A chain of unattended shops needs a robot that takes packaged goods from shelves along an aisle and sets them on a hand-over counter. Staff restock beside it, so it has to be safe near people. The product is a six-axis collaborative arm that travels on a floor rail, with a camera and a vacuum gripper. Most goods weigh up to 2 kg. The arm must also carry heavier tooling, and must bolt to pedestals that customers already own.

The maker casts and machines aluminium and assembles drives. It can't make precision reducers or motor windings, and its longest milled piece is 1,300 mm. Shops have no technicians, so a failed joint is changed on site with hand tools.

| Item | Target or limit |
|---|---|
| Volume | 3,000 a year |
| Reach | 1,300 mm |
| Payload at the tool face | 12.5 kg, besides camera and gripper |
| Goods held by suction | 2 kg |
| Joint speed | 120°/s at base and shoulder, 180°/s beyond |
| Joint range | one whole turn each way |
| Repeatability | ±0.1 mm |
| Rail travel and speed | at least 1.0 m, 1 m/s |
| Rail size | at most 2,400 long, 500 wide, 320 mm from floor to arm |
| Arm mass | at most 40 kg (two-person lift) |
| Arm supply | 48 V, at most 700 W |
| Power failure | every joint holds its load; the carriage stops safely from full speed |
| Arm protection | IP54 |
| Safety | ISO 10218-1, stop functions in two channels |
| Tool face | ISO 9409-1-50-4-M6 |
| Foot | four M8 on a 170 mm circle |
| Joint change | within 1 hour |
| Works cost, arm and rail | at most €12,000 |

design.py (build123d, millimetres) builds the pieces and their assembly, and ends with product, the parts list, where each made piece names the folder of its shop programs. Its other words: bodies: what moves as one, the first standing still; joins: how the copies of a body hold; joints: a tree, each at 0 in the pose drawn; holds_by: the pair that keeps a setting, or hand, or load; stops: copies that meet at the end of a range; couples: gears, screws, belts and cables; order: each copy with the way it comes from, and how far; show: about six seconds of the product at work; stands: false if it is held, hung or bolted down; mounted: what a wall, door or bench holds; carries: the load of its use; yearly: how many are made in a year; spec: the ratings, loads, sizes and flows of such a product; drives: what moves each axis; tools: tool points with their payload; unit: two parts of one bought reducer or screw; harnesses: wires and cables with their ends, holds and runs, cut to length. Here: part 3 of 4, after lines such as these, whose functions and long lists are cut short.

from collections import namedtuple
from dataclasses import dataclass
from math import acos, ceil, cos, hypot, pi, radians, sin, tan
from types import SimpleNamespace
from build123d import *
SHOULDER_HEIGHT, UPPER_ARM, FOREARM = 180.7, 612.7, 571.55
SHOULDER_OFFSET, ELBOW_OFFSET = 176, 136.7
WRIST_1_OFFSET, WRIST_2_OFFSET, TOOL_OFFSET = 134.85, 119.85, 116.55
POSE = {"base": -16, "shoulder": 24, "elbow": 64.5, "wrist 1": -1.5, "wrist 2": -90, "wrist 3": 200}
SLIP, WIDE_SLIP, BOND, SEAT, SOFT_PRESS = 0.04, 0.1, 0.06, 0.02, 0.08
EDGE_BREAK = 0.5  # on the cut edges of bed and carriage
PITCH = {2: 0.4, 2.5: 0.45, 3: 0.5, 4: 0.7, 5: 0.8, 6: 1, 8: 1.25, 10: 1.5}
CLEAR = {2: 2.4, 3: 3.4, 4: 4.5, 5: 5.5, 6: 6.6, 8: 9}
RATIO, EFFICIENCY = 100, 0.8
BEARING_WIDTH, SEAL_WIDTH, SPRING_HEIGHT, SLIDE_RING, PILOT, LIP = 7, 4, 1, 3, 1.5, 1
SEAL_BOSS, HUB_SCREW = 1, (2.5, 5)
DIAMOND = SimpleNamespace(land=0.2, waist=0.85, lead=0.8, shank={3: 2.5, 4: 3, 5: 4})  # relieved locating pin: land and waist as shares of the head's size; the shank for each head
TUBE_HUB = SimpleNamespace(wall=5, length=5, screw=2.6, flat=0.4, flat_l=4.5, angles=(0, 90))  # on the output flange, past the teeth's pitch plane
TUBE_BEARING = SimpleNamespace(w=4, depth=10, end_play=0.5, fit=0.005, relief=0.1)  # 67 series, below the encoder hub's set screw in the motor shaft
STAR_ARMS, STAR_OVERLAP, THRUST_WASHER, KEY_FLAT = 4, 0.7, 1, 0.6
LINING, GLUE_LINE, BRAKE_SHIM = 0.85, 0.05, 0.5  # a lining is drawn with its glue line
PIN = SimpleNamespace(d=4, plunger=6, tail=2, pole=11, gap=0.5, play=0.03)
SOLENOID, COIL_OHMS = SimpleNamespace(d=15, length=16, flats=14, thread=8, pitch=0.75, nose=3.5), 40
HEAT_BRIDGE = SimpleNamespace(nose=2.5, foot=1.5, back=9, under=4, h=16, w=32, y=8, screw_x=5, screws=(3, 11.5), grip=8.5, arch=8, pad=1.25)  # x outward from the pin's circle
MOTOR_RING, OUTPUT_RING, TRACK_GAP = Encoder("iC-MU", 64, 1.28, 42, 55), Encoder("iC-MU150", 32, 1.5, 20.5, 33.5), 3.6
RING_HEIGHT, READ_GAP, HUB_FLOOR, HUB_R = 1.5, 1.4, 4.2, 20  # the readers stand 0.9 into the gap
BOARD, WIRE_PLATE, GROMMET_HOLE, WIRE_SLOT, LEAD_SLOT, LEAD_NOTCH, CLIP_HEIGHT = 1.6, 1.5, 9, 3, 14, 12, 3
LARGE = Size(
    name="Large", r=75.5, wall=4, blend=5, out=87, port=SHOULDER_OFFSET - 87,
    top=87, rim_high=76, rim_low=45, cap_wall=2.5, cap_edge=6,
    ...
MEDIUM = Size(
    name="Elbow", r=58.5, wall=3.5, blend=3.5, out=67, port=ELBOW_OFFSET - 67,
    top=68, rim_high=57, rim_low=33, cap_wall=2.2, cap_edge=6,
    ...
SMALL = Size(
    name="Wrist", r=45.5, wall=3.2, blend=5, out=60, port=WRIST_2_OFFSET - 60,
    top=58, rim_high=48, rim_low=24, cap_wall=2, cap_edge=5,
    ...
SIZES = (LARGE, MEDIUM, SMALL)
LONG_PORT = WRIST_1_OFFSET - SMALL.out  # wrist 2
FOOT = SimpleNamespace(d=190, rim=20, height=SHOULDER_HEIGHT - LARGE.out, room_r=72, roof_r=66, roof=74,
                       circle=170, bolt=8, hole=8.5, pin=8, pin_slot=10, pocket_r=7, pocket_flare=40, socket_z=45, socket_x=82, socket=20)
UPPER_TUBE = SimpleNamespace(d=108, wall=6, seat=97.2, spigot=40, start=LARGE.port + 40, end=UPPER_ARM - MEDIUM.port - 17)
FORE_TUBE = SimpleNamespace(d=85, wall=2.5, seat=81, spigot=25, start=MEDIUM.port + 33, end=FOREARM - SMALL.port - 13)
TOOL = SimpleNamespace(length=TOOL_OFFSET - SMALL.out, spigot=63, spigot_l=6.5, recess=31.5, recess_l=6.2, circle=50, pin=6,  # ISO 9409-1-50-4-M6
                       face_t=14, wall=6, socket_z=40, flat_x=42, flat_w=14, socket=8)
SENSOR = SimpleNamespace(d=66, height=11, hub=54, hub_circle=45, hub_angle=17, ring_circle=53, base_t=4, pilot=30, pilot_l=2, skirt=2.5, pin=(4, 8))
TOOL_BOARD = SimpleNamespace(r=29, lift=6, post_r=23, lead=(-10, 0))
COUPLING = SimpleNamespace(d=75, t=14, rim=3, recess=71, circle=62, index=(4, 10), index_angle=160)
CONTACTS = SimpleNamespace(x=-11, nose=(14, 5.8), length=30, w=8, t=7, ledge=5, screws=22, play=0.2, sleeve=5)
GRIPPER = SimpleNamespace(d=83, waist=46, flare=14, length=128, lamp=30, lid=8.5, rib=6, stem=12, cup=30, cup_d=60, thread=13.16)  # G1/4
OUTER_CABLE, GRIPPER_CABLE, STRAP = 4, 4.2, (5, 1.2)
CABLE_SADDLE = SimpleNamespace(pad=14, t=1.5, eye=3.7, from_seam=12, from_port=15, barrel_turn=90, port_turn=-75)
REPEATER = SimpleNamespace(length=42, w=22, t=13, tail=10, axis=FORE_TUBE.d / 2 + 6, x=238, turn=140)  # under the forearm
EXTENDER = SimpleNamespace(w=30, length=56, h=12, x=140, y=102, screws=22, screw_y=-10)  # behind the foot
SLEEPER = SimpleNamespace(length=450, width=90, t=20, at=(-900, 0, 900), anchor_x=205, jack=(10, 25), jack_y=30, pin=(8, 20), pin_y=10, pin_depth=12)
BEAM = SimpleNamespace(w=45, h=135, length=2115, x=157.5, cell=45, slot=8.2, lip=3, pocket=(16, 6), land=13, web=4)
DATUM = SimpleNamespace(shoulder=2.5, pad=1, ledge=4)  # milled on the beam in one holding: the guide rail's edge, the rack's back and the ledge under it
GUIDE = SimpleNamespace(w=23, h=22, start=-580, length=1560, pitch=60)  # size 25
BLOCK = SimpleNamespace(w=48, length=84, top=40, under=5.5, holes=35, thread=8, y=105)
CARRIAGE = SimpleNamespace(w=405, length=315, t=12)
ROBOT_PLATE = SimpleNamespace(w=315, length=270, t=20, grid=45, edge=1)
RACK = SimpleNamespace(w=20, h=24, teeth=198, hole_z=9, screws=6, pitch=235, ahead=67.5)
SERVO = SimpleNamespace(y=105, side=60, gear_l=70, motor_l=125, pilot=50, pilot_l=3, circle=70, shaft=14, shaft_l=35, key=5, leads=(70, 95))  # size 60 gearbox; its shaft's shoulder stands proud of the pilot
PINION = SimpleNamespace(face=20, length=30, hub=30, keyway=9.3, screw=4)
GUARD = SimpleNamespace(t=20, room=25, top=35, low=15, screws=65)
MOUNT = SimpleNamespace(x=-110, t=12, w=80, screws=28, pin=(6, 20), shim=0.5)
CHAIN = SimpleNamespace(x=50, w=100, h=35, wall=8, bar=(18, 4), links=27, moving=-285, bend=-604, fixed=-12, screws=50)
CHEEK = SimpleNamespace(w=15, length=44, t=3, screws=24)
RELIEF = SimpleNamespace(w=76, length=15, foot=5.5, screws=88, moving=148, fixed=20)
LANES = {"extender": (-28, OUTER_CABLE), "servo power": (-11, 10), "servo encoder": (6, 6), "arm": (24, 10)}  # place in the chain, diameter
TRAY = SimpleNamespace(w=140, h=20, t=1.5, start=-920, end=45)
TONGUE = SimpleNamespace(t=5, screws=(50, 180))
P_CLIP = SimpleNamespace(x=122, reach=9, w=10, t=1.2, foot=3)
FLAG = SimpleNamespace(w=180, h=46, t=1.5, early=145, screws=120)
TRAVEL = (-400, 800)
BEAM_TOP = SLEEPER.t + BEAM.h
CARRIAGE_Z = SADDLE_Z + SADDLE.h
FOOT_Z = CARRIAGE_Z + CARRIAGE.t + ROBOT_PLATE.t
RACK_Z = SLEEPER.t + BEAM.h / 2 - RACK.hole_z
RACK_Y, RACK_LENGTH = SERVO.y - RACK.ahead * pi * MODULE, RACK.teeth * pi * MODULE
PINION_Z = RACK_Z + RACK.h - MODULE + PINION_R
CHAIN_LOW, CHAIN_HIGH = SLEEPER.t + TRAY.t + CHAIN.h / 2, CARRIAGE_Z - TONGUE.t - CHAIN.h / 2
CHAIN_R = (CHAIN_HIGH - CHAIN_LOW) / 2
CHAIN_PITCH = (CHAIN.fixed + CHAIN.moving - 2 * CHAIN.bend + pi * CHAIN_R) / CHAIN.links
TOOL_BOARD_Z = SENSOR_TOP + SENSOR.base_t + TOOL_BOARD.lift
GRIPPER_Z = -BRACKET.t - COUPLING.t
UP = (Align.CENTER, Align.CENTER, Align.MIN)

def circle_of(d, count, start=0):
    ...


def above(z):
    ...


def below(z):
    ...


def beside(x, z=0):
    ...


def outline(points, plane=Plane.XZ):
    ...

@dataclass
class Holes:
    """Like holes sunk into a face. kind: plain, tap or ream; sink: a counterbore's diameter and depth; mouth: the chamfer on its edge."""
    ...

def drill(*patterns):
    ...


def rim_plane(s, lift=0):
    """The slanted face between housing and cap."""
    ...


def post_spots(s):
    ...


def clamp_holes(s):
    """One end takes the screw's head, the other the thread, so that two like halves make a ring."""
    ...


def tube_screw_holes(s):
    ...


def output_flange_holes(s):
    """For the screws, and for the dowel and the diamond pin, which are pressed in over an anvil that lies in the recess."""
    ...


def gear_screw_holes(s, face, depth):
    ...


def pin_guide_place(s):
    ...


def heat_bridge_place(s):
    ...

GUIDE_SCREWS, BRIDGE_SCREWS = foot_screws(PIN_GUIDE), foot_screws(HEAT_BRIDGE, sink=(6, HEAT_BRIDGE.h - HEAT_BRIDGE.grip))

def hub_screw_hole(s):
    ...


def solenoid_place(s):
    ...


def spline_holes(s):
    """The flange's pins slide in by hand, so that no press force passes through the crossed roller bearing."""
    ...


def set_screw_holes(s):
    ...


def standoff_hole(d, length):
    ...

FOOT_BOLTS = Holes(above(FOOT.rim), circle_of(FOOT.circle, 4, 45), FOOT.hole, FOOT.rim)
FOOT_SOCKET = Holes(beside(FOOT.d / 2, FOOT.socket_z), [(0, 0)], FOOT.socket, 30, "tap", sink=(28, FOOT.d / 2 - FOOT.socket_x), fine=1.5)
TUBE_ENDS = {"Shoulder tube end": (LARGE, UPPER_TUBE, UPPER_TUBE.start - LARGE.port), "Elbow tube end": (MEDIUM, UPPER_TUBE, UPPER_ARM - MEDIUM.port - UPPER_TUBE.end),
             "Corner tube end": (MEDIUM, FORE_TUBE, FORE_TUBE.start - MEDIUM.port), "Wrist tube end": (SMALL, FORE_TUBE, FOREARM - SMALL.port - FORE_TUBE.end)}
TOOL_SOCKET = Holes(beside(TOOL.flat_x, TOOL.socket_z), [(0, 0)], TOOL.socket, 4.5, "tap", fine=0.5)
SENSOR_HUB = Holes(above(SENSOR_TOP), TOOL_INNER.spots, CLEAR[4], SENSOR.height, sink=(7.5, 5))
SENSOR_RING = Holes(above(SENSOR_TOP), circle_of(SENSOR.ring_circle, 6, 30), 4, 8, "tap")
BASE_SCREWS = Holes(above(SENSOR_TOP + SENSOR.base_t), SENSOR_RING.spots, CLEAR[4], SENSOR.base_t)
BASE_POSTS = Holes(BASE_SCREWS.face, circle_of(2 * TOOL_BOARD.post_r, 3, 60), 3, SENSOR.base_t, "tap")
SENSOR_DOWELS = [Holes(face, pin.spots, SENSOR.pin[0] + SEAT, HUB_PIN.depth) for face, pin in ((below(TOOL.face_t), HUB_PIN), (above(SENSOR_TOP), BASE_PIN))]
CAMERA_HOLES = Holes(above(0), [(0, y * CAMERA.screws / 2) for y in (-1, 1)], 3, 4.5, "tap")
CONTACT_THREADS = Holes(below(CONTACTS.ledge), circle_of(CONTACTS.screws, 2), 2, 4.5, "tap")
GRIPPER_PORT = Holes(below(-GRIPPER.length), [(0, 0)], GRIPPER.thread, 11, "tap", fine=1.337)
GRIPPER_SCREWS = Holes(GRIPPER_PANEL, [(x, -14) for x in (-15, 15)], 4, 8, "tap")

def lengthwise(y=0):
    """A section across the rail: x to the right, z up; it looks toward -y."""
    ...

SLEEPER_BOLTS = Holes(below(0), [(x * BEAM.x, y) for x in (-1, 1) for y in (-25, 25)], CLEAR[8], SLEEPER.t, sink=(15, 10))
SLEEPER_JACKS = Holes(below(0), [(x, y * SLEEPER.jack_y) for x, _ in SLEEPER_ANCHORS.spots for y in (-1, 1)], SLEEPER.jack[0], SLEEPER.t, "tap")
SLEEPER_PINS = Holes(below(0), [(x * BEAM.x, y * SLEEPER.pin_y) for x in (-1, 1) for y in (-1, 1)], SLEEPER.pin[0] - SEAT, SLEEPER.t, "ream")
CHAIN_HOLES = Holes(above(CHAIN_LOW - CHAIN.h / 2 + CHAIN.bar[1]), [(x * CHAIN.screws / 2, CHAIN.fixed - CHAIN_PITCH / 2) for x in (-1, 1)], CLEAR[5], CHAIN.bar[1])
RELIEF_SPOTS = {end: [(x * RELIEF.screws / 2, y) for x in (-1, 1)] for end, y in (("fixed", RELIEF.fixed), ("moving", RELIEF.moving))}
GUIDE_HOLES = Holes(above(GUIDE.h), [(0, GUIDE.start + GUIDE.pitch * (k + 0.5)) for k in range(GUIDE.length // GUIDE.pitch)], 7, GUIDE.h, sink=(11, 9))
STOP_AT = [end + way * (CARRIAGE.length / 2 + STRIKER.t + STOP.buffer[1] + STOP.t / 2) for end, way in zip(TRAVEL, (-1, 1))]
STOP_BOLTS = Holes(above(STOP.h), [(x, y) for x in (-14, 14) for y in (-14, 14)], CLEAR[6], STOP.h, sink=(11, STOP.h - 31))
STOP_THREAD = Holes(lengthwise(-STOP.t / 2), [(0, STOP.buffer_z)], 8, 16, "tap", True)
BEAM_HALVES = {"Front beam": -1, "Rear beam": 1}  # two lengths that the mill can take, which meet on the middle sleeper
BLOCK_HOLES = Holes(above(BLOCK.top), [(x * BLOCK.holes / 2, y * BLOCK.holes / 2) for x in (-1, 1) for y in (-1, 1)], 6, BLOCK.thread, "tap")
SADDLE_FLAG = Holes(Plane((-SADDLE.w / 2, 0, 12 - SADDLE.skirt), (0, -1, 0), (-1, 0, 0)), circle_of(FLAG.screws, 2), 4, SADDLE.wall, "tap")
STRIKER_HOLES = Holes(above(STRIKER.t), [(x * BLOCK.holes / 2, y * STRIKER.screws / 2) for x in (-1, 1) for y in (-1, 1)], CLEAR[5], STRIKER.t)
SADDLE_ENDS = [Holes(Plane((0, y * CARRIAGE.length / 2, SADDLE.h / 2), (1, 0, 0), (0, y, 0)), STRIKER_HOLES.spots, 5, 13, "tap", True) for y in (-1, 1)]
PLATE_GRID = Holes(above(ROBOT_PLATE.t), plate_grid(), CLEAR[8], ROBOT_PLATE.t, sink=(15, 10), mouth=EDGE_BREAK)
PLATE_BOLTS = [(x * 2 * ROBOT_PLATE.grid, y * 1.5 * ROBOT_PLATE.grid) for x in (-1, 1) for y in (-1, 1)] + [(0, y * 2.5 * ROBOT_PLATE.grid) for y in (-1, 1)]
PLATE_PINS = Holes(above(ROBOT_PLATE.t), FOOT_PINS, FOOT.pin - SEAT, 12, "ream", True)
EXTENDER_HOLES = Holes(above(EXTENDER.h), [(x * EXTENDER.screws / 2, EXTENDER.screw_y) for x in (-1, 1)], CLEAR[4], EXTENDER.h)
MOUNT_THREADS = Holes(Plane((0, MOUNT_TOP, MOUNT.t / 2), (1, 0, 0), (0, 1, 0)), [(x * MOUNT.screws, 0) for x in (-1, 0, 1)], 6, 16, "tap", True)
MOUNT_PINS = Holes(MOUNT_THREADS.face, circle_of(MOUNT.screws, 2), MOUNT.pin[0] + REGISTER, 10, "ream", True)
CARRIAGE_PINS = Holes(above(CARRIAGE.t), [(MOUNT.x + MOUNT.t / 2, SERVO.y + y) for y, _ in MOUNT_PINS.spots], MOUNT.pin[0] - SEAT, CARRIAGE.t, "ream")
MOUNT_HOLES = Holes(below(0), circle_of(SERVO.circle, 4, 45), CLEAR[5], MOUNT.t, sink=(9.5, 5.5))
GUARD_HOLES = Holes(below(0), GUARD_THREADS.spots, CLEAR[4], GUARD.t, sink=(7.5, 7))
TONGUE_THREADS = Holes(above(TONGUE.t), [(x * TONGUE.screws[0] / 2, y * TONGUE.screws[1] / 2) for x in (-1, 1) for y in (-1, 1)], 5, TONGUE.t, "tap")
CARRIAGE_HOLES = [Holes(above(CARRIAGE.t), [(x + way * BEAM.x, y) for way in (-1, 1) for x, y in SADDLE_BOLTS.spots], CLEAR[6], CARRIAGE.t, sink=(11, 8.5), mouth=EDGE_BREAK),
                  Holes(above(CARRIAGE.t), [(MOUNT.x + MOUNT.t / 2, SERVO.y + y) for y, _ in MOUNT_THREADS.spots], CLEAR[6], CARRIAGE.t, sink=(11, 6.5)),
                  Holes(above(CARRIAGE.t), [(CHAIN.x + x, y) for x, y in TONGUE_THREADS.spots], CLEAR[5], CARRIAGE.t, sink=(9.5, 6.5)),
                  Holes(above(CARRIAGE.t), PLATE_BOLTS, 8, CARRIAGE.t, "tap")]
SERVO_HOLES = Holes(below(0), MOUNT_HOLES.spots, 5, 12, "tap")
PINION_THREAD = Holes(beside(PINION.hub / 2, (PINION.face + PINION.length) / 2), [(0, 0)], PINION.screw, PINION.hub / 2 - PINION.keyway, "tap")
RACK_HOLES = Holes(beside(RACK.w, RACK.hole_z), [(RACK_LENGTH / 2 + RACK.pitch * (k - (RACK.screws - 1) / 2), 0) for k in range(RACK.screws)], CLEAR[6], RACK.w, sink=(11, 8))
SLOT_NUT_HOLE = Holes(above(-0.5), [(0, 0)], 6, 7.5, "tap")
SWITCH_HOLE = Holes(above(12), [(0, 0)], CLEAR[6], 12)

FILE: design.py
TRAY_HOLES = Holes(above(TRAY.t), [(x, y + dy) for dy in SLEEPER.at[:2] for x, y in RELIEF_SPOTS["fixed"]] + CHAIN_HOLES.spots, CLEAR[5], TRAY.t)
CHEEK_HOLES = Holes(above(CHEEK.t), [(CHAIN.w / 2 + CHEEK.w - 6, y * CHEEK.screws / 2) for y in (-1, 1)], CLEAR[5], CHEEK.t)
TONGUE_CHAIN_THREADS = Holes(above(TONGUE.t), [(side * x, CHAIN.moving - CHAIN_PITCH / 2 + y) for side in (-1, 1) for x, y in CHEEK_HOLES.spots] + RELIEF_SPOTS["moving"], 5, TONGUE.t, "tap")
RELIEF_HOLES = Holes(above(RELIEF.foot), circle_of(RELIEF.screws, 2), CLEAR[5], RELIEF.foot)


def make_chain_tray():
    with BuildPart() as tray:
        with BuildSketch(lengthwise(TRAY.end)):
            RectangleRounded(TRAY.w, 2 * TRAY.h, 2 * TRAY.t, align=(Align.CENTER, Align.MIN))
            offset(amount=-TRAY.t, mode=Mode.SUBTRACT)
            Rectangle(TRAY.w, TRAY.h, align=(Align.CENTER, Align.MIN), mode=Mode.INTERSECT)
        extrude(amount=TRAY.end - TRAY.start)
        drill(TRAY_HOLES)
    return tray.part


def tongue_blank():
    with BuildSketch() as blank:
        with Locations((0, CHAIN.moving - CHAIN_PITCH / 2)):
            Rectangle(CHAIN.w + 2 * CHEEK.w, CHEEK.length)
            Rectangle(CHAIN.w, (CARRIAGE.length + CHAIN_PITCH) / 2 - CHAIN.moving, align=(Align.CENTER, Align.MIN))
        fillet(blank.vertices(), 4)
    return blank.sketch


def make_chain_tongue():
    with BuildPart() as tongue:
        extrude(tongue_blank(), TONGUE.t)
        chamfer(tongue.edges().filter_by(Axis.Z, reverse=True), EDGE_BREAK)
        drill(TONGUE_THREADS, TONGUE_CHAIN_THREADS)
    return tongue.part


def make_drag_chain():
    """Outer and inner links in turn; the first is open above and takes the screws."""
    with BuildLine() as path:
        Line((CHAIN.fixed, CHAIN_LOW), (CHAIN.bend, CHAIN_LOW))
        ThreePointArc((CHAIN.bend, CHAIN_LOW), (CHAIN.bend - CHAIN_R, CHAIN_LOW + CHAIN_R), (CHAIN.bend, CHAIN_HIGH))
        Line((CHAIN.bend, CHAIN_HIGH), (CHAIN.moving, CHAIN_HIGH))
    pivots = [path.wire() @ (k / CHAIN.links) for k in range(CHAIN.links + 1)]
    links = [Plane((a + b) / 2, b - a, (0, 0, 1)).location for a, b in zip(pivots, pivots[1:])]
    rung = Pos(0, (CHAIN.h - CHAIN.bar[1]) / 2)
    with BuildPart() as chain:
        for side in (-1, 1):
            for plates, less in ((links[::2], 0), (links[1::2], 2)):
                with BuildSketch(beside(side * (CHAIN.w - CHAIN.wall) / 2)):
                    with Locations(*plates):
                        SlotCenterToCenter(CHAIN_PITCH, CHAIN.h - less)
                extrude(amount=(CHAIN.wall - less) / 2, both=True)
        with BuildSketch(beside(0)):
            with Locations(*[link * rung for link in links], *[link * rung.inverse() for link in links[1:]]):
                Rectangle(*CHAIN.bar)
        extrude(amount=(CHAIN.w - CHAIN.wall) / 2, both=True)
        drill(CHAIN_HOLES)
    return chain.part


def make_chain_bracket():
    """One of the two cheeks that take the chain's last link along."""
    x, t, h = CHAIN.w / 2 + 0.05, CHEEK.t, CHAIN.h - CHEEK.t
    with BuildPart() as bracket:
        extrude(outline([(x, 0), (x + CHEEK.w, 0), (x + CHEEK.w, t), (x + t, t), (x + t, h, 1), (x, h)]), CHEEK.length / 2, both=True)
        drill(CHEEK_HOLES)
    return bracket.part


def make_p_clip():
    r, t = OUTER_CABLE / 2, P_CLIP.t
    with BuildPart() as clip:
        with BuildSketch(Plane.XZ):
            with Locations((-P_CLIP.reach, 0)):
                Rectangle(P_CLIP.reach + P_CLIP.w / 2, P_CLIP.foot, align=Align.MIN)
            with Locations((-P_CLIP.reach, r + t)):
                Circle(r + t)
                Circle(r, mode=Mode.SUBTRACT)
        extrude(amount=P_CLIP.w / 2, both=True)
        drill(Holes(above(P_CLIP.foot), [(0, 0)], CLEAR[5], P_CLIP.foot))
    return clip.part


def make_strain_relief():
    with BuildPart() as relief:
        Box(CHAIN.w, RELIEF.length, RELIEF.foot, align=UP)
        Box(RELIEF.w, RELIEF.length, CHAIN.h - RELIEF.foot, align=UP)
        drill(RELIEF_HOLES, *(Holes(lengthwise(-RELIEF.length / 2), [(x, CHAIN.h / 2)], d, RELIEF.length) for x, d in LANES.values()))
    return relief.part


# ================================================================ where everything sits
CARRIAGE_FRAME, FOOT_FRAME = Pos(0, 0, CARRIAGE_Z), Pos(0, 0, FOOT_Z)
TO_PORT, FROM_PORT, FLIP = Rot(0, 90, 0), Rot(0, -90, 0), Rot(180, 0, 0)
BASE = FOOT_FRAME * Pos(0, 0, SHOULDER_HEIGHT) * Rot(0, 0, POSE["base"] - 90)
SHOULDER = BASE * Pos(SHOULDER_OFFSET, 0, 0) * TO_PORT * Rot(0, 0, 180 + POSE["shoulder"])
ELBOW = SHOULDER * Pos(UPPER_ARM, 0, 0) * Rot(0, 0, 180)
CORNER = ELBOW * Pos(0, 0, -ELBOW_OFFSET) * Rot(0, 0, 180 + POSE["elbow"])
WRIST_1 = CORNER * Pos(FOREARM, 0, 0) * Rot(0, 180, 0)
WRIST_2 = WRIST_1 * Pos(0, 0, -WRIST_1_OFFSET) * Rot(0, 0, 180 + POSE["wrist 1"]) * FROM_PORT
WRIST_3 = WRIST_2 * Pos(0, 0, -WRIST_2_OFFSET) * Rot(0, 0, POSE["wrist 2"]) * FROM_PORT
FLANGE = WRIST_3 * Pos(0, 0, -TOOL_OFFSET) * Rot(0, 0, POSE["wrist 3"])
NOSE = FLANGE * Pos(0, 0, GRIPPER_Z - GRIPPER.length)
REPEATER_FRAME = CORNER * Pos(REPEATER.x, 0, 0) * TO_PORT * Rot(0, 0, REPEATER.turn)
EXTENDER_FRAME = FOOT_FRAME * Pos(EXTENDER.x, EXTENDER.y, 0)
SERVO_FRAME = Pos(MOUNT.x + MOUNT.t, SERVO.y, PINION_Z) * beside(0).location

# The base and shoulder housings turn on their outputs; from the elbow on, the outputs turn. clock: where the output's wide tooth finds its gap.
JOINTS = [SimpleNamespace(name=name, size=size, frame=frame, on=on, moves=moves, case=moves if rides else on, output=on if rides else moves,
                          output_frame=frame * Rot(0, 0, -POSE[name] if rides else POSE[name]), clock=clock, port=LONG_PORT if name == "wrist 2" else size.port)
          for name, size, frame, on, moves, rides, clock in (
              ("base", LARGE, BASE, "carriage", "shoulder link", True, 90), ("shoulder", LARGE, SHOULDER, "shoulder link", "upper arm", True, -90),
              ("elbow", MEDIUM, ELBOW, "upper arm", "forearm", False, 180), ("wrist 1", SMALL, WRIST_1, "forearm", "wrist 1 link", False, -90),
              ("wrist 2", SMALL, WRIST_2, "wrist 1 link", "wrist 2 link", False, 90), ("wrist 3", SMALL, WRIST_3, "wrist 2 link", "tool", False, 0))]

# ================================================================ parts list
# The castings are solution treated and aged to T6 before they are machined, and the foam is closed-cell EPDM
CAST, BAR, STRONG, PROFILE = "aluminium A356", "aluminium 6061-T6", "aluminium 7075-T6", "aluminium 6063-T6"
GREY, BLUE, BLACK, BRIGHT = "#77787b paint", "#8fbbdf plastic", "#1c1f23 anodised", "aluminium"
PIECES = {}


def made(name, material, finish):
    PIECES[name] = {"folder": name.lower().replace(" ", "_"), "material": material, "finish": finish}


def bought(name, sold_as, finish=None, grams=None, threads=None, material=None):
    PIECES[name] = {k: v for k, v in dict(bought=sold_as, finish=finish, grams=grams, threads=threads, material=material).items() if v}


def stud(d, end, pitch=None, start=0):
    return [{"male": True, "d": d, "pitch": pitch or PITCH[d], "from": (0, 0, start), "to": (0, 0, end)}]


def standoffs(s):
    """Thread, length and stud of the three standoffs on each post."""
    d = s.post_screw
    return {"board": (d, s.board_lift, s.post_stud), "plate": (d, s.plate_lift, 2 * d), "cap": (d, s.cap_lift, 2 * d)}


def list_joint_pieces(s):
    n = s.name
    for piece, material, finish in (
            ("housing", CAST, GREY), ("cap", "PC-ABS", BLUE), ("cap gasket", "foam", "#77787b foam"), ("clamp half", "alloy steel 42CrMo4", "zinc steel"), ("seam band", "rubber NBR", "black rubber"),
            ("slide ring", "PTFE", "white plastic"), ("output flange", STRONG, BRIGHT), ("cable tube", BAR, BRIGHT), ("front plate", BAR, BRIGHT), ("rear plate", BAR, BRIGHT),
            ("motor shaft", "steel C45", "steel"), ("brake star", "stainless spring steel 301", "stainless steel"), ("thrust washer", "stainless spring steel 301", "stainless steel"),
            ("motor encoder hub", BAR, BRIGHT), ("output encoder hub", BAR, BRIGHT), ("drive board", "FR4", "green plastic"), ("wire plate", "aluminium 5052-H32", BRIGHT)):
        made(f"{n} {piece}", material, finish)
    motor = f"frameless servo motor {s.stator_d} mm 48 V {s.amps} A rms {s.amps * s.nm_per_amp:.2f} Nm"
    gear = f"strain wave gear unit size {s.gear}, high-torque series, {RATIO}:1, {s.gear_peak} Nm peak, {s.gear_stop} Nm in an emergency stop, with sealed crossed roller bearing"
    for piece, grams in s.grams.items():
        unit = motor if piece in ("Stator", "Rotor") else gear
        tapped = {"Circular spline": spline_holes(s)[:1], "Wave generator": set_screw_holes(s)}.get(piece, [])
        bought(f"{n} {piece.lower()}", unit, "copper" if piece == "Stator" else "steel", grams, [t for holes in tapped for t in holes.threads()], "steel")
    for ring in ("inner", "outer"):
        bought(f"{n} motor bearing {ring}", "deep groove ball bearing 6807-2Z 35x47x7" if s is LARGE else f"BEARING {s.bearing}", "steel")
        bought(f"{n} tube bearing {ring}", "deep groove ball bearing {}-2Z {}x{}x{}".format(*s.tube_bearing, TUBE_BEARING.w), "steel")
    bought(f"{n} shaft seal", f"shaft seal G {s.track_d}x{s.seal_d}x{SEAL_WIDTH}", "black rubber", 3, material="rubber NBR")
    bought(f"{n} bearing spring", f"wave washer for bearing {s.bearing}, 2.5 mm free, {s.preload} N as fitted", "blackened steel", 1, material="spring steel")
    bought(f"{n} brake spring", f"disc spring {s.disc.d}x{s.disc.bore}x{s.disc.t}, {s.disc.free} mm free, {s.disc.newtons} N as fitted", "blackened steel", material="spring steel")
    bought(f"{n} circlip", f"circlip DIN 471 {s.star_seat}x{s.circlip.t}", "blackened steel", material="spring steel")
    PIECES[f"{n} circlip"]["flexible"] = True
    bought(f"{n} brake lining", f"slip clutch lining {s.washer_d}x{s.star_seat}x{LINING - GLUE_LINE:g}, resin bonded, friction 0.35", "#5a4632 plastic", material="phenolic laminate")
    bought(f"{n} output seal", f"shaft seal G {s.nose_d}x{s.nose_seal_d}x{SEAL_WIDTH}", "black rubber", 2, material="rubber NBR")
    bought(f"{n} brake shim", f"shim ring DIN 988 {s.star_seat}x{s.shim_d}x{BRAKE_SHIM}, chosen at assembly", "steel", material="steel")
    solenoid = f"tubular solenoid 9 V 2 W, 48 V pull-in, with {PIN.d} mm pin, {s.stroke} mm stroke and 2 N return spring, gear size {s.gear}"
    bought(f"{n} brake solenoid", solenoid, "zinc steel", 18, stud(SOLENOID.thread, -SOLENOID.nose, SOLENOID.pitch), "steel")
    bought(f"{n} brake pin", solenoid, "steel", 4.6, material="steel")
    bought(f"{n} grommet", f"split grommet {s.grommet}x{GROMMET_HOLE}", "black rubber", 0.4, material="rubber EPDM")
    bought(f"{n} wire clip", f"push-mount cable clip {s.grommet} mm", "#e8e4d4 plastic", 0.2, material="PA6")
    for tier, (d, length, end) in standoffs(s).items():
        bought(f"{n} {tier} standoff", f"hexagon spacer M{d}x{length} male-female, stud {end}", "nickel", threads=stud(d, -end) + standoff_hole(d, length).threads(), material="steel")
    for piece, length in (("gear", s.gear_screw_l), ("flange", s.flange_screw_l), ("clamp", s.clamp_screw_l)):
        bought(f"{n} {piece} screw", f"ISO4762 M{s.screw}x{length}")
    bought(f"{n} set screw", f"ISO4026 M{s.set_screw}x{s.set_screw + 1}")
    bought(f"{n} dowel", "ISO2338 {}x{}".format(*s.dowel))
    bought(f"{n} diamond pin", f"diamond locating pin, hardened, shank {DIAMOND.shank[s.screw]} m6, head {s.screw - SLIP:g} x {s.screw + DIAMOND.lead:g}", "steel", material="steel")
    bought(f"{n} cap screw", f"ISO7380 M{s.post_screw}x8", "blackened steel")


for size in SIZES:
    list_joint_pieces(size)
for piece in ("Long wrist housing", "Corner piece"):
    made(piece, CAST, GREY)
made("Foot", CAST, BRIGHT)
for piece in ("Upper tube", "Forearm tube"):
    made(piece, PROFILE, BRIGHT)
for piece in (*TUBE_ENDS, "Tool flange", "Sensor base", "Camera bracket"):
    made(piece, BAR, BRIGHT)
for piece in ("Gripper coupling", "Sleeper", "Carriage plate", "Robot plate", "Servo mount", "Pinion guard", "End stop"):
    made(piece, BAR, BLACK)
for piece in (*BEAM_HALVES, "Saddle"):
    made(piece, PROFILE, BLACK)
made("Pin guide", BAR, "#6b6a62 anodised")
made("Heat bridge", PROFILE, BRIGHT)
made("Mount shim", "stainless steel 304", "stainless steel")
made("Rack", "steel C45", "steel")
made("Pinion", "steel C45", "blackened steel")
for piece in ("Chain tray", "Switch flag"):
    made(piece, "steel DC01", "black paint")

for piece in ("Chain tongue", "Striker plate"):
    made(piece, "mild steel S235", "black paint")
made("Tool board", "FR4", "green plastic")
for piece, ring, grams in (("Motor encoder ring", MOTOR_RING, 7), ("Output encoder ring", OUTPUT_RING, 4)):
    bought(piece, f"axial magnetic nonius ring {ring.d}x{ring.bore} for {ring.chip}, {ring.pairs}/{ring.pairs - 1} pole pairs, {ring.pole} mm poles", "dark grey plastic", grams, material="ferrite")
bought("Gap pad", f"thermal gap pad {HEAT_BRIDGE.pad} mm, 5 W/mK, insulating, self-adhesive", "#b9a3b0 rubber", 1.4, material="silicone")
bought("USB repeater", "active USB 3 extension, repeater head with USB-A socket", "black plastic", 14, material="PVC")
bought("USB extender", "USB 3 extender over hybrid fibre, 24 V in, 5.2 V 1.5 A out", BLACK, 40, material="aluminium")
bought("Base socket", "M23 panel socket, 6 poles, 28 A", "nickel", 45, stud(FOOT.socket, -12, 1.5) + stud(23, 24, 1, 12), "brass")
bought("Base plug", "M23 angled plug, 6 poles, 28 A", "nickel", 110, Holes(below(14), [(0, 0)], 23, 10, fine=1).threads(), "brass")
bought("Force sensor", "six-axis force-torque sensor element, measures 100 N 10 Nm, bears 2 kN 150 Nm, 3.3 V", "steel", 120, SENSOR_RING.threads(), "steel")
bought("Tool board standoff", f"hexagon spacer M3x{TOOL_BOARD.lift} male-female, stud 4", "nickel", threads=stud(3, -4) + standoff_hole(3, TOOL_BOARD.lift).threads(), material="steel")
bought("Tool socket", "M8 panel socket, 8 poles", "nickel", 5, stud(TOOL.socket, -4, 0.5) + stud(8, 9, 1, 2), "brass")
bought("Tool plug", "M8 angled plug, 8 poles", "black plastic", 8, Holes(below(3), [(0, 0)], 8, 6, fine=1).threads(), "brass")
bought("Camera", "depth camera 90x25x25, USB-C 5 V 3 W", BRIGHT, 72, CAMERA_HOLES.threads(), "aluminium")
bought("Contact block", "spring contact block, 10 poles", "black plastic", 3, CONTACT_THREADS.threads(), "PBT")
VACUUM = "electric vacuum gripper 24 V 12 W"
bought("Gripper", VACUUM, "#222226 plastic", 600, GRIPPER_PORT.threads() + GRIPPER_SCREWS.threads(), "aluminium")
bought("Gripper lens", VACUUM, "#3c5cff plastic", 1)
bought("Cup stem", "bellows suction cup 60 mm on G1/4 stem", "nickel", 12, stud(GRIPPER.thread, 8, GRIPPER_PORT.pitch), "brass")
bought("Suction cup", "bellows suction cup 60 mm on G1/4 stem", "#d9d9d2 rubber", 12, material="silicone")
bought("Upper arm strap", "cable strap 400x5", "black plastic", 3, material="PA6")
bought("Forearm strap", "cable strap 320x5", "black plastic", 2, material="PA6")
for piece, r in (("Barrel cable saddle", SMALL.r), ("Port cable saddle", SMALL.seam_r), ("Large cable saddle", LARGE.r)):
    bought(piece, f"bond-on swivel cable saddle {OUTER_CABLE} mm, its pad bent to {2 * r:g} mm", "black plastic", 1, material="PA6")
bought("Cable sleeve", f"slide-in cable grommet {GRIPPER_CABLE} mm for a slot of {CONTACTS.w} mm", "black rubber", 0.5, material="rubber CR")
bought("Guide rail", f"profile guide rail size 25 x {GUIDE.length}", "steel", 5000, material="steel")
bought("Guide block", "ball guide block size 25", "steel", 510, BLOCK_HOLES.threads(), "steel")
GEARED_SERVO = "servo motor 48 V 400 W with encoder, brake and 5:1 planetary gearbox"
bought("Rail servo", GEARED_SERVO, "black paint", 2300, SERVO_HOLES.threads(), "aluminium")
bought("Servo shaft", GEARED_SERVO, "steel", 100, material="steel")
bought("Slot nut", "T-slot nut M6, slot 8", "zinc steel", 11, SLOT_NUT_HOLE.threads(), "steel")
bought("Buffer", "cellular polyurethane buffer 40x40 with M8 stud, 40 J", "black rubber", 45, stud(8, -14), "TPU")
bought("Slot switch", "fork light barrier 24 V with lead", "black plastic", 15, material="PBT")
for piece, grams in (("Drag chain", 1100), ("Chain bracket", 8)):
    bought(piece, f"energy chain {CHAIN.w}x{CHAIN.h}, {CHAIN.links} links with end brackets", "#232426 plastic", grams, material="PA6-GF30")
bought("Strain relief", "strain relief clamp for four cables", "black plastic", 35, material="PA6-GF30")
bought("P-clip", f"cable clip {OUTER_CABLE} mm for M5", "black plastic", 1, material="PA6")
bought("Gripper screw", "ISO7380 M4x6", "stainless steel")
bought("Foot pin", "ISO2338 8x20")
bought("Tool pin", "ISO2338 6x24")
for piece, pin in (("Index pin", COUPLING.index), ("Sensor pin", SENSOR.pin), ("Bed pin", SLEEPER.pin), ("Mount pin", MOUNT.pin)):
    bought(piece, "ISO2338 {}x{}".format(*pin))
bought("Levelling screw", "ISO4026 M{}x{}".format(*SLEEPER.jack))
bought("Hub set screw", "ISO4026 M{}x{}".format(*HUB_SCREW))
for name, sold_as in {"Contact screw": "ISO4762 M2x6", "Guide screw": "ISO4762 M3x12", "Foot bolt": "ISO4762 M8x35", "Sensor hub screw": "ISO4762 M4x12", "Sensor ring screw": "ISO4762 M4x10", "Tool board screw": "ISO4762 M3x5",
                      "Coupling bolt": "ISO4762 M6x20", "Gripper bolt": "ISO4762 M5x60", "Camera screw": "ISO4762 M3x8", "Bed bolt": "ISO4762 M8x20",
                      "Rail screw": "ISO4762 M6x25", "Block bolt": "ISO4762 M6x60", "Rack screw": "ISO4762 M6x20", "Servo screw": "ISO4762 M5x16", "Stop bolt": "ISO4762 M6x40",
                      "Tray screw": "ISO4762 M5x10", "Flag screw": "ISO4762 M4x8", "Clip screw": "ISO4762 M5x8", "Guard screw": "ISO4762 M4x20", "Pinion set screw": "ISO4026 M4x6"}.items():
    bought(name, sold_as)

# ================================================================ assembly, step by step
# All screws and standoffs take medium threadlocker, except those of caps and cable clips, whose plastic it would craze: they have a dry locking patch.
# Gear and clamp screws are class 12.9; the clamp screws are drawn to 6.5, 4 and 2.4 kN. Cap screws take 0.4 N m and seal on their flat seats.
PLACES, BODIES, JOINS, ORDER = {}, {"bed": []}, [], []
X, Y, Z, BACK_X, BACK_Y, BACK_Z = (1, 0, 0), (0, 1, 0), (0, 0, 1), (-1, 0, 0), (0, -1, 0), (0, 0, -1)


def at(frame, *point):
    return tuple((frame * Pos(*point)).position)


def way(frame, direction):
    return tuple((frame * Pos(*direction)).position - frame.position)


def copy(piece, place, body):
    PLACES.setdefault(piece, []).append(place)
    BODIES.setdefault(body, []).append(name := f"{piece}-{len(PLACES[piece])}")
    return name


class Bench:
    """Notes copies, joins and steps. Places and sides are those of its frame; a named bench builds a group aside."""

    def __init__(self, frame, body, group=None):
        self.frame, self.body, self.group, self.steps = frame, body, group, [] if group else ORDER

    def step(self, names, side, travel):
        self.steps.append({"put": names, **({"from": way(self.frame, side), "travel": travel} if side else {})})
        return names

    def put(self, piece, places=Pos(), side=None, travel=60, body=None, join=None):
        names = self.step([copy(piece, self.frame * p, body or self.body) for p in (places if isinstance(places, list) else [places])], side, travel)
        JOINS.extend([name, *join] for name in names if join)
        return names if isinstance(places, list) else names[0]

    def put_unit(self, parts, place=Pos(), side=None, travel=60):
        return self.step([copy(piece, self.frame * place, body) for piece, body in parts], side, travel)

    def put_group(self, bench, side=None, travel=0, path=()):
        ORDER.append({"group": bench.group, "steps": bench.steps})
        self.step(["@" + bench.group], side, travel)
        self.steps[-1].update({"path": path} if path else {})

    def wrap(self, piece, place, how, join=None):
        self.put(piece, place, join=join)
        self.steps[-1]["in_place"] = how


def build_rotor(j):
    """Shaft, magnets, bearings, front plate and wave generator. Both bearings are pressed on by their inner rings; the front one takes the gear's thrust both ways, the rear one floats."""
    s, n, spins = j.size, j.size.name, f"{j.name} rotor"
    b = Bench(j.frame, spins, f"{j.name} rotor set")
    rings = [(f"{n} motor bearing inner", spins), (f"{n} motor bearing outer", j.case)]
    j.shaft = b.put(f"{n} motor shaft")
    j.rotor = b.put(f"{n} rotor", side=Z, travel=70, join=(j.shaft, "glue"))
    rear = b.put_unit(rings, Pos(0, 0, s.rear_bearing), Z, 30)
    front = b.put_unit(rings, Pos(0, 0, s.front_bearing), BACK_Z, 65)
    cover = Bench(j.frame, j.case, f"{j.name} front cover")
    plate = cover.put(f"{n} front plate")
    cover.put(f"{n} shaft seal", Pos(0, 0, s.gear_back + LIP), Z, 20, join=(plate, "press"))
    b.put_group(cover, BACK_Z, 65)
    j.cam = b.put(f"{n} wave generator", side=BACK_Z, travel=40)
    for holes, side in zip(set_screw_holes(s), (X, BACK_X)):
        b.put(f"{n} set screw", holes.places(), side, 40)
    JOINS.extend([[front[0], j.shaft, "press"], [front[1], plate, "glue"], [rear[0], j.shaft, "press"]])
    return b


def build_brake(j, b):
    """The star between two lined washers, under spring, shim and circlip."""
    s, n, spins = j.size, j.size.name, f"{j.name} rotor"

    def lined_washer(side, place):
        lined = Bench(j.frame * place, spins, f"{j.name} {side} washer")
        washer = lined.put(f"{n} thrust washer")
        lining = lined.put(f"{n} brake lining", Pos(0, 0, THRUST_WASHER), Z, 10, join=(washer, "glue"))
        b.put_group(lined, Z, 60)
        return lining

    lined_washer("lower", Pos(0, 0, s.washer_z))
    j.star = b.put(f"{n} brake star", Pos(0, 0, s.star_z) * Rot(0, 0, s.pin_angle + 180 / STAR_ARMS), Z, body=f"{j.name} brake star")
    j.lining = lined_washer("upper", Pos(0, 0, s.spring_z) * FLIP)
    b.put(f"{n} brake spring", Pos(0, 0, s.spring_z), Z, body=spins)
    b.put(f"{n} brake shim", Pos(0, 0, s.shim_z), Z, body=spins)
    b.put(f"{n} circlip", Pos(0, 0, s.circlip_z), Z, body=spins, join=(j.shaft, "snap"))


def build_encoders(j, b, to_output):
    """Each comes off again by its set screws, which opens the way to brake, bearings, seals and gear."""
    s, n, spins = j.size, j.size.name, f"{j.name} rotor"
    hub = b.put(f"{n} motor encoder hub", side=Z, body=spins)
    b.put("Hub set screw", hub_screw_hole(s).places()[0] * Pos(0, 0, s.key_flat + HUB_SCREW[1] - HUB_R), X, j.port, spins)
    b.put("Motor encoder ring", Pos(0, 0, s.ring_z), Z, body=spins, join=(hub, "glue"))
    stem = Bench(j.frame * to_output, j.output, f"{j.name} output encoder")
    tube = stem.put(f"{n} cable tube")
    inner, _ = stem.put_unit([(f"{n} tube bearing inner", j.output), (f"{n} tube bearing outer", spins)], Pos(0, 0, s.tube_bearing_z), Z, 20)
    JOINS.append([inner, tube, "press"])
    hub = stem.put(f"{n} output encoder hub", side=Z, join=(tube, "glue"))
    b.put_group(stem, Z, s.out + s.top)
    for holes in tube_screw_holes(s):
        b.put("Hub set screw", to_output * holes.places()[0] * Pos(0, 0, -TUBE_HUB.flat), way(to_output, holes.face.z_dir), s.r, j.output)
    b.put("Output encoder ring", Pos(0, 0, s.ring_z), Z, body=j.output, join=(hub, "glue"))


def build_joint(j):
    """One complete servo joint, without its cap."""
    s, n, to_output = j.size, j.size.name, j.frame.inverse() * j.output_frame * Rot(0, 0, j.clock)
    posts = lambda z: [Rot(0, 0, 360 * (k + 0.5) / s.posts) * Pos(s.post_r, 0, z) for k in range(s.posts)]
    b = Bench(j.frame, j.case, f"{j.name} joint")
    j.housing = b.put(f"{n} housing" if j.port == s.port else "Long wrist housing")
    j.stator = b.put(f"{n} stator", side=BACK_Z, travel=120, join=(j.housing, "glue"))
    b.put_group(build_rotor(j), BACK_Z, 130)
    b.put(f"{n} bearing spring", Pos(0, 0, s.rear_bearing + BEARING_WIDTH), Z)
    b.put(f"{n} rear plate", side=Z, travel=70)
    b.put(f"{n} board standoff", posts(s.plate_top), Z, 70)
    gear = [copy(f"{n} {piece}", j.frame, j.case) for piece in ("flexspline", "bearing outer ring")]
    gear += [copy(f"{n} {piece}", j.frame * to_output, j.output) for piece in ("circular spline", "bearing inner ring")]
    j.spline = b.step(gear, BACK_Z, 70)[0 if j.case == j.moves else 2]
    b.put(f"{n} gear screw", gear_screw_holes(s, below(s.ring_face), 0).places(), BACK_Z, 70)
    b.put(f"{n} slide ring", side=BACK_Z, travel=15, join=(j.housing, "press"))
    screws, dowel, diamond = output_flange_holes(s)
    output = Bench(j.frame * to_output, j.output, f"{j.name} output")
    j.flange = output.put(f"{n} output flange")
    for piece, hole, z in (("dowel", dowel, s.floor - s.out), ("diamond pin", diamond, s.gear_face)):  # the ram sets the diamond's lands square to the line between the two
        output.put(f"{n} {piece}", Pos(*hole.spots[0], z), Z, 20, join=(j.flange, "press"))
    output.put(f"{n} output seal", Pos(0, 0, s.seal_floor + SEAL_WIDTH) * FLIP, Z, 15, join=(j.flange, "press"))
    b.put_group(output, BACK_Z, 30)
    b.put(f"{n} flange screw", [to_output * p for p in screws.places()], BACK_Z, 30, j.output)
    build_brake(j, b)
    build_encoders(j, b, to_output)
    b.put("Pin guide", pin_guide_place(s), Z)
    b.put("Guide screw", [pin_guide_place(s) * p for p in GUIDE_SCREWS.places()], Z)
    j.solenoid, j.pin = b.put_unit([(f"{n} brake solenoid", j.case), (f"{n} brake pin", f"{j.name} brake pin")], solenoid_place(s), Z)
    if s is not SMALL:
        bridge = b.put("Heat bridge", heat_bridge_place(s), Z)
        b.put("Guide screw", [heat_bridge_place(s) * p for p in BRIDGE_SCREWS.places()], Z)
        b.put("Gap pad", heat_bridge_place(s), Z, join=(bridge, "glue"))
    board = Bench(j.frame, j.case, f"{j.name} board")
    j.board = board.put(f"{n} drive board", Pos(0, 0, s.board_z))
    j.clip = board.put(f"{n} wire clip", Pos(0, 0, s.board_z + BOARD), Z, 10, join=(j.board, "snap"))
    b.put_group(board, Z, 60)
    b.put(f"{n} plate standoff", posts(s.board_z + BOARD), Z)
    guide = Bench(j.frame * Pos(0, 0, s.wire_plate_z), j.case, f"{j.name} wire guide")
    guide.put(f"{n} wire plate")
    j.grommet = guide.put(f"{n} grommet", side=Z, travel=10)
    b.put_group(guide, Z, 40)
    j.built = b.put(f"{n} cap standoff", posts(s.wire_plate_z + WIRE_PLATE), Z)[-1]
    return b


def close_seam(s, frame, body, *rims):
    """Two V-clamp halves draw the toothed rims together, and a rubber band is stretched over them."""
    b, sides = Bench(frame, body), ((Rot(0, 0, 0), Y), (Rot(0, 0, 180), BACK_Y))
    halves = [b.put(f"{s.name} clamp half", turn, side, s.r + 5) for turn, side in sides]
    for turn, side in sides:
        b.put(f"{s.name} clamp screw", turn * clamp_holes(s)[0].places()[0], side)
    JOINS.extend([half, rim, "clamp"] for half in halves for rim in rims)
    b.wrap(f"{s.name} seam band", Pos(), "opened")


def build_tube(frame, body, piece, tube, *ends):
    """A tube along z with an end bonded into each side, clocked to the rim that it meets."""
    b, (near, near_clock), (far, far_clock) = Bench(frame, body, piece.lower()), *ends
    name = b.put(piece, Pos(0, 0, tube.start))
    return b, (b.put(near, Pos(0, 0, tube.start - TUBE_ENDS[near][2]) * Rot(0, 0, near_clock), BACK_Z, 45, join=(name, "glue")),
               b.put(far, Pos(0, 0, tube.end + TUBE_ENDS[far][2]) * Rot(0, 0, far_clock) * FLIP, Z, 45, join=(name, "glue")))


SWITCH_FRAMES = [Plane((-BEAM.x - BEAM.w / 2, end + side * (FLAG.w / 2 - FLAG.early), BEAM_TOP - BEAM.cell / 2), BACK_Y, BACK_X).location * Pos(-18, 0, 0) for end, side in zip(TRAVEL, (-1, 1))]


def build_rail():
    bed = Bench(Pos(), "bed")
    for sleeper, y in zip(bed.put("Sleeper", [Pos(0, y, 0) for y in SLEEPER.at]), SLEEPER.at):
        bed.put("Bed pin", [Pos(x, y + dy, SLEEPER.t - SLEEPER.pin_depth) for x, dy in SLEEPER_PINS.spots if y * dy >= 0], Z, join=(sleeper, "press"))
    bed.put("Levelling screw", [Pos(x, y + dy, SLEEPER.jack[1]) for y in SLEEPER.at for x, dy in SLEEPER_JACKS.spots], Z)
    for half in BEAM_HALVES:
        bed.put(half, [Pos(x * BEAM.x, 0, SLEEPER.t) for x in (-1, 1)], Z)
    bed.put("Bed bolt", [Pos(0, y, 0) * p for y in SLEEPER.at for p in SLEEPER_BOLTS.places()], BACK_Z, 40)
    tray = Pos(CHAIN.x, 0, SLEEPER.t)
    bed.put("Chain tray", tray, Z, 160)
    bed.put("Tray screw", [tray * p for p in TRAY_HOLES.places()[:2]], Z, 160)
    relief = tray * Pos(0, RELIEF.fixed, TRAY.t)
    bed.put("Strain relief", relief, Z, 160)
    cheeks = [CARRIAGE_FRAME * Pos(CHAIN.x, CHAIN.moving - CHAIN_PITCH / 2, -TONGUE.t) * FLIP * Rot(0, 0, turn) for turn in (0, 180)]
    bed.step([copy("Drag chain", Pos(CHAIN.x, 0, 0), "bed"), *(copy("Chain bracket", cheek, "carriage") for cheek in cheeks)], Z, 160)
    bed.put("Servo screw", [relief * p for p in RELIEF_HOLES.places()] + [Pos(CHAIN.x, 0, 0) * p for p in CHAIN_HOLES.places()], Z, 160)
    rack = Pos(BEAM.w / 2 + DATUM.pad - BEAM.x, RACK_Y, RACK_Z)
    nuts = [rack * p * Pos(0, 0, RACK_HOLES.sink[1] - RACK.w - DATUM.pad) for p in RACK_HOLES.places()]
    for nut in nuts + SWITCH_FRAMES:
        bed.put("Slot nut", nut, Y, BEAM.length / 2 + 20 - nut.position.Y)
    bed.put("Rack", rack, X, 30)
    bed.put("Rack screw", [rack * p for p in RACK_HOLES.places()], X, 40)
    bed.put("Slot switch", SWITCH_FRAMES, BACK_X, 30)
    bed.put("Rack screw", [f * SWITCH_HOLE.places()[0] for f in SWITCH_FRAMES], BACK_X, 50)
    guides = [Pos(x * BEAM.x, 0, BEAM_TOP) for x in (-1, 1)]
    bed.put("Guide rail", guides, Z)
    bed.put("Rail screw", [g * p for g in guides for p in GUIDE_HOLES.places()], Z)
    b = Bench(Pos(), "carriage")
    for y in (BLOCK.y, -BLOCK.y):
        b.put("Guide block", [g * Pos(0, y, 0) for g in guides], BACK_Y, BEAM.length / 2 + BLOCK.length + y)
    saddles = [g * Pos(0, 0, BLOCK.top) * Rot(0, 0, turn) for g, turn in zip(guides, (0, 180))]
    b.put("Saddle", saddles, Z)
    for end in (Bench(saddle * holes.face.location, "carriage") for saddle in saddles for holes in SADDLE_ENDS):
        end.put("Striker plate", side=Z, travel=20)
        end.put("Servo screw", STRIKER_HOLES.places(), Z, 30)
    b.put("Switch flag", saddles[0] * SADDLE_FLAG.face.location, BACK_X, 20)
    b.put("Flag screw", [saddles[0] * p * Pos(0, 0, FLAG.t) for p in SADDLE_FLAG.places()], BACK_X, 20)
    drive = Bench(SERVO_FRAME, "carriage", "rail drive")
    pinion, guard = Pos(0, 0, -SERVO.shaft_l), Pos(0, 0, -MOUNT.t - GUARD.t)
    drive.put_unit([("Rail servo", "carriage"), ("Servo shaft", "pinion")])
    drive.put("Pinion", pinion, BACK_Z, 40, "pinion")
    drive.put("Pinion set screw", pinion * PINION_THREAD.places()[0], X, 30, "pinion")
    drive.put("Servo mount", Pos(0, 0, -MOUNT.t), BACK_Z)
    drive.put("Servo screw", [Pos(0, 0, -MOUNT.t) * p for p in MOUNT_HOLES.places()], BACK_Z)
    drive.put("Pinion guard", guard, BACK_Z, 30)
    drive.put("Guard screw", [guard * p for p in GUARD_HOLES.places()], BACK_Z)
    top = Bench(CARRIAGE_FRAME, "carriage", "carriage top")
    top.put("Carriage plate")
    top.put("Chain tongue", Pos(CHAIN.x, 0, -TONGUE.t), BACK_Z, 20)
    top.put("Tray screw", CARRIAGE_HOLES[2].places(), Z)
    relief = Pos(CHAIN.x, RELIEF.moving, -TONGUE.t) * FLIP
    top.put("Strain relief", relief, BACK_Z, 20)
    top.put("Tray screw", [relief * p for p in RELIEF_HOLES.places()], BACK_Z, 40)
    b.put_group(top, Z, 60)
    b.put("Tray screw", [cheek * p for cheek in cheeks for p in CHEEK_HOLES.places()], BACK_Z, 40)
    b.put("Block bolt", [CARRIAGE_FRAME * p for p in CARRIAGE_HOLES[0].places()], Z, 90)
    b.put_group(drive, path=[(PINION.face + 5, 0, 0), (0, 120, 0)])
    b.put("Mount shim", SERVO_FRAME * Pos(0, 0, -MOUNT.t) * MOUNT_THREADS.face.location, Y, 120)
    b.put("Mount pin", [Pos(x, y, CARRIAGE_Z - MOUNT.shim - MOUNT_PINS.depth + 1) for x, y in CARRIAGE_PINS.spots], Z, join=("Carriage plate-1", "press"))
    b.put("Rack screw", [CARRIAGE_FRAME * p for p in CARRIAGE_HOLES[1].places()], Z)
    plate = CARRIAGE_FRAME * Pos(0, 0, CARRIAGE.t)
    b.put("Robot plate", plate, Z)
    b.put("Bed bolt", [plate * Pos(x, y, ROBOT_PLATE.t - PLATE_GRID.sink[1]) for x, y in PLATE_BOLTS], Z)
    b.put("P-clip", FOOT_FRAME * Pos(P_CLIP.x, 0, 0), Z)
    b.put("Tray screw", FOOT_FRAME * Pos(P_CLIP.x, 0, P_CLIP.foot), Z)
    b.put("USB extender", EXTENDER_FRAME, Z)
    b.put("Guard screw", [EXTENDER_FRAME * p for p in EXTENDER_HOLES.places()], Z)
    stops = [g * Pos(0, y, 0) * Rot(0, 0, turn) for g in guides for y, turn in zip(STOP_AT, (180, 0))]
    bed.put("End stop", stops, Z)
    bed.put("Stop bolt", [f * p for f in stops for p in STOP_BOLTS.places()], Z, 100)
    for f in stops:
        bed.put("Buffer", f * STOP_THREAD.places()[0], way(f, BACK_Y), 30)
    b.put("Foot pin", [FOOT_FRAME * Pos(x, y, -PLATE_PINS.depth) for x, y in PLATE_PINS.spots], Z, join=("Robot plate-1", "press"))


BASE_SOCKET = FOOT_FRAME * FOOT_SOCKET.places()[0] * Rot(0, 0, 180)
TOOL_PLUG = FLANGE * TOOL_SOCKET.places()[0] * Rot(0, 0, 180)


def build_tool_flange():
    b = Bench(FLANGE, "tool", "tool end")
    lower, upper = (hole.places()[0] * Pos(0, 0, -SENSOR.pin[1] / 2) for hole in SENSOR_DOWELS)
    flange = b.put("Tool flange")
    b.put("Sensor pin", lower, Z, join=(flange, "press"))
    b.put("Force sensor", side=Z)
    b.put("Sensor hub screw", SENSOR_HUB.places(), Z)
    pinned = Bench(FLANGE, "tool", "pinned base")
    base = pinned.put("Sensor base")
    pinned.put("Sensor pin", upper, BACK_Z, 15, join=(base, "press"))
    b.put_group(pinned, Z, 60)
    b.put("Sensor ring screw", BASE_SCREWS.places(), Z)
    b.put("Tool board standoff", BASE_POSTS.places(), Z)
    b.put("Tool board", Pos(0, 0, TOOL_BOARD_Z), Z)
    b.put("Tool board screw", [p * Pos(0, 0, TOOL_BOARD.lift + BOARD) for p in BASE_POSTS.places()], Z)
    b.put("Tool socket", TOOL_SOCKET.places(), X, 20)
    return b


def build_arm():
    base, shoulder, elbow, *wrists = JOINTS
    b = Bench(FOOT_FRAME, "carriage")
    last = b.put("Foot", side=Z)
    b.put("Foot bolt", FOOT_BOLTS.places(), Z, 120)
    b.put("Base socket", FOOT_SOCKET.places(), X, 40)
    for j in (base, shoulder):
        Bench(j.frame, j.case).put_group(build_joint(j), Z, 40)
        close_seam(LARGE, j.output_frame * Pos(0, 0, -LARGE.out), j.output, last, j.flange)
        last = j.housing
    for j in (elbow, *wrists):
        if j is elbow:
            tube, (near, far) = build_tube(SHOULDER * TO_PORT, "upper arm", "Upper tube", UPPER_TUBE, ("Shoulder tube end", 90), ("Elbow tube end", -90))
            Bench(SHOULDER, "upper arm").put_group(tube, X, 40)
            close_seam(LARGE, SHOULDER * Pos(LARGE.port, 0, 0) * TO_PORT, "upper arm", last, near)
            last = far
        if j is wrists[0]:
            corner = Bench(CORNER, "forearm").put("Corner piece", side=BACK_Z, travel=40)
            close_seam(MEDIUM, CORNER * Pos(0, 0, MEDIUM.port), "forearm", last, corner)
            tube, (near, last) = build_tube(CORNER * TO_PORT, "forearm", "Forearm tube", FORE_TUBE, ("Corner tube end", 180), ("Wrist tube end", 90))
            Bench(CORNER, "forearm").put_group(tube, X, 40)
            close_seam(MEDIUM, CORNER * Pos(MEDIUM.port, 0, 0) * TO_PORT, "forearm", corner, near)
        Bench(j.frame, j.case).put_group(build_joint(j), BACK_X, 40)
        close_seam(j.size, j.frame * Pos(j.port, 0, 0) * TO_PORT, j.case, last, j.housing)
        last = j.flange
    Bench(FLANGE, "tool").put_group(build_tool_flange(), BACK_Z, 40)
    close_seam(SMALL, FLANGE * Pos(0, 0, TOOL.length), "tool", last, "Sensor base-1")
    for j in JOINTS:
        s, b = j.size, Bench(j.frame, j.case)
        b.put(f"{s.name} cap gasket", rim_plane(s).location, Z)
        b.put(f"{s.name} cap", side=Z)
        b.put(f"{s.name} cap screw", [Pos(x, y, s.post_top + s.cap_wall) for x, y in post_spots(s)], Z, 25)


def on_barrel(s, angle):
    return Pos(0, 0, CABLE_SADDLE.from_seam - s.out) * Rot(0, 0, angle)


def on_port(j, angle):
    return Pos(j.port - CABLE_SADDLE.from_port, 0, 0) * TO_PORT * Rot(0, 0, angle)


STRAP_FRAMES = {"Forearm strap": [CORNER * Pos(x, 0, 0) * TO_PORT * Rot(0, 0, turn) for x, turn in ((FORE_TUBE.end - 8, 180), (FORE_TUBE.start + 14, 130))],
                "Upper arm strap": [SHOULDER * Pos(x, 0, 0) * TO_PORT * Rot(0, 0, turn) for x, turn in ((UPPER_TUBE.end - 16, 265), (UPPER_TUBE.start + 12, 240))]}

CableSaddle = namedtuple("CableSaddle", "r turn seats")
SADDLES = {"Barrel cable saddle": CableSaddle(SMALL.r, CABLE_SADDLE.barrel_turn, [(JOINTS[k], on_barrel(SMALL, angle) * FLIP) for k, angle in ((5, 200), (4, 180), (3, 50))]),
           "Port cable saddle": CableSaddle(SMALL.seam_r, CABLE_SADDLE.port_turn, [(JOINTS[k], on_port(JOINTS[k], angle)) for k, angle in ((5, -90), (4, -70))]),
           "Large cable saddle": CableSaddle(LARGE.r, CABLE_SADDLE.barrel_turn, [(JOINTS[1], on_barrel(LARGE, -165)), (JOINTS[0], on_barrel(LARGE, 90))])}
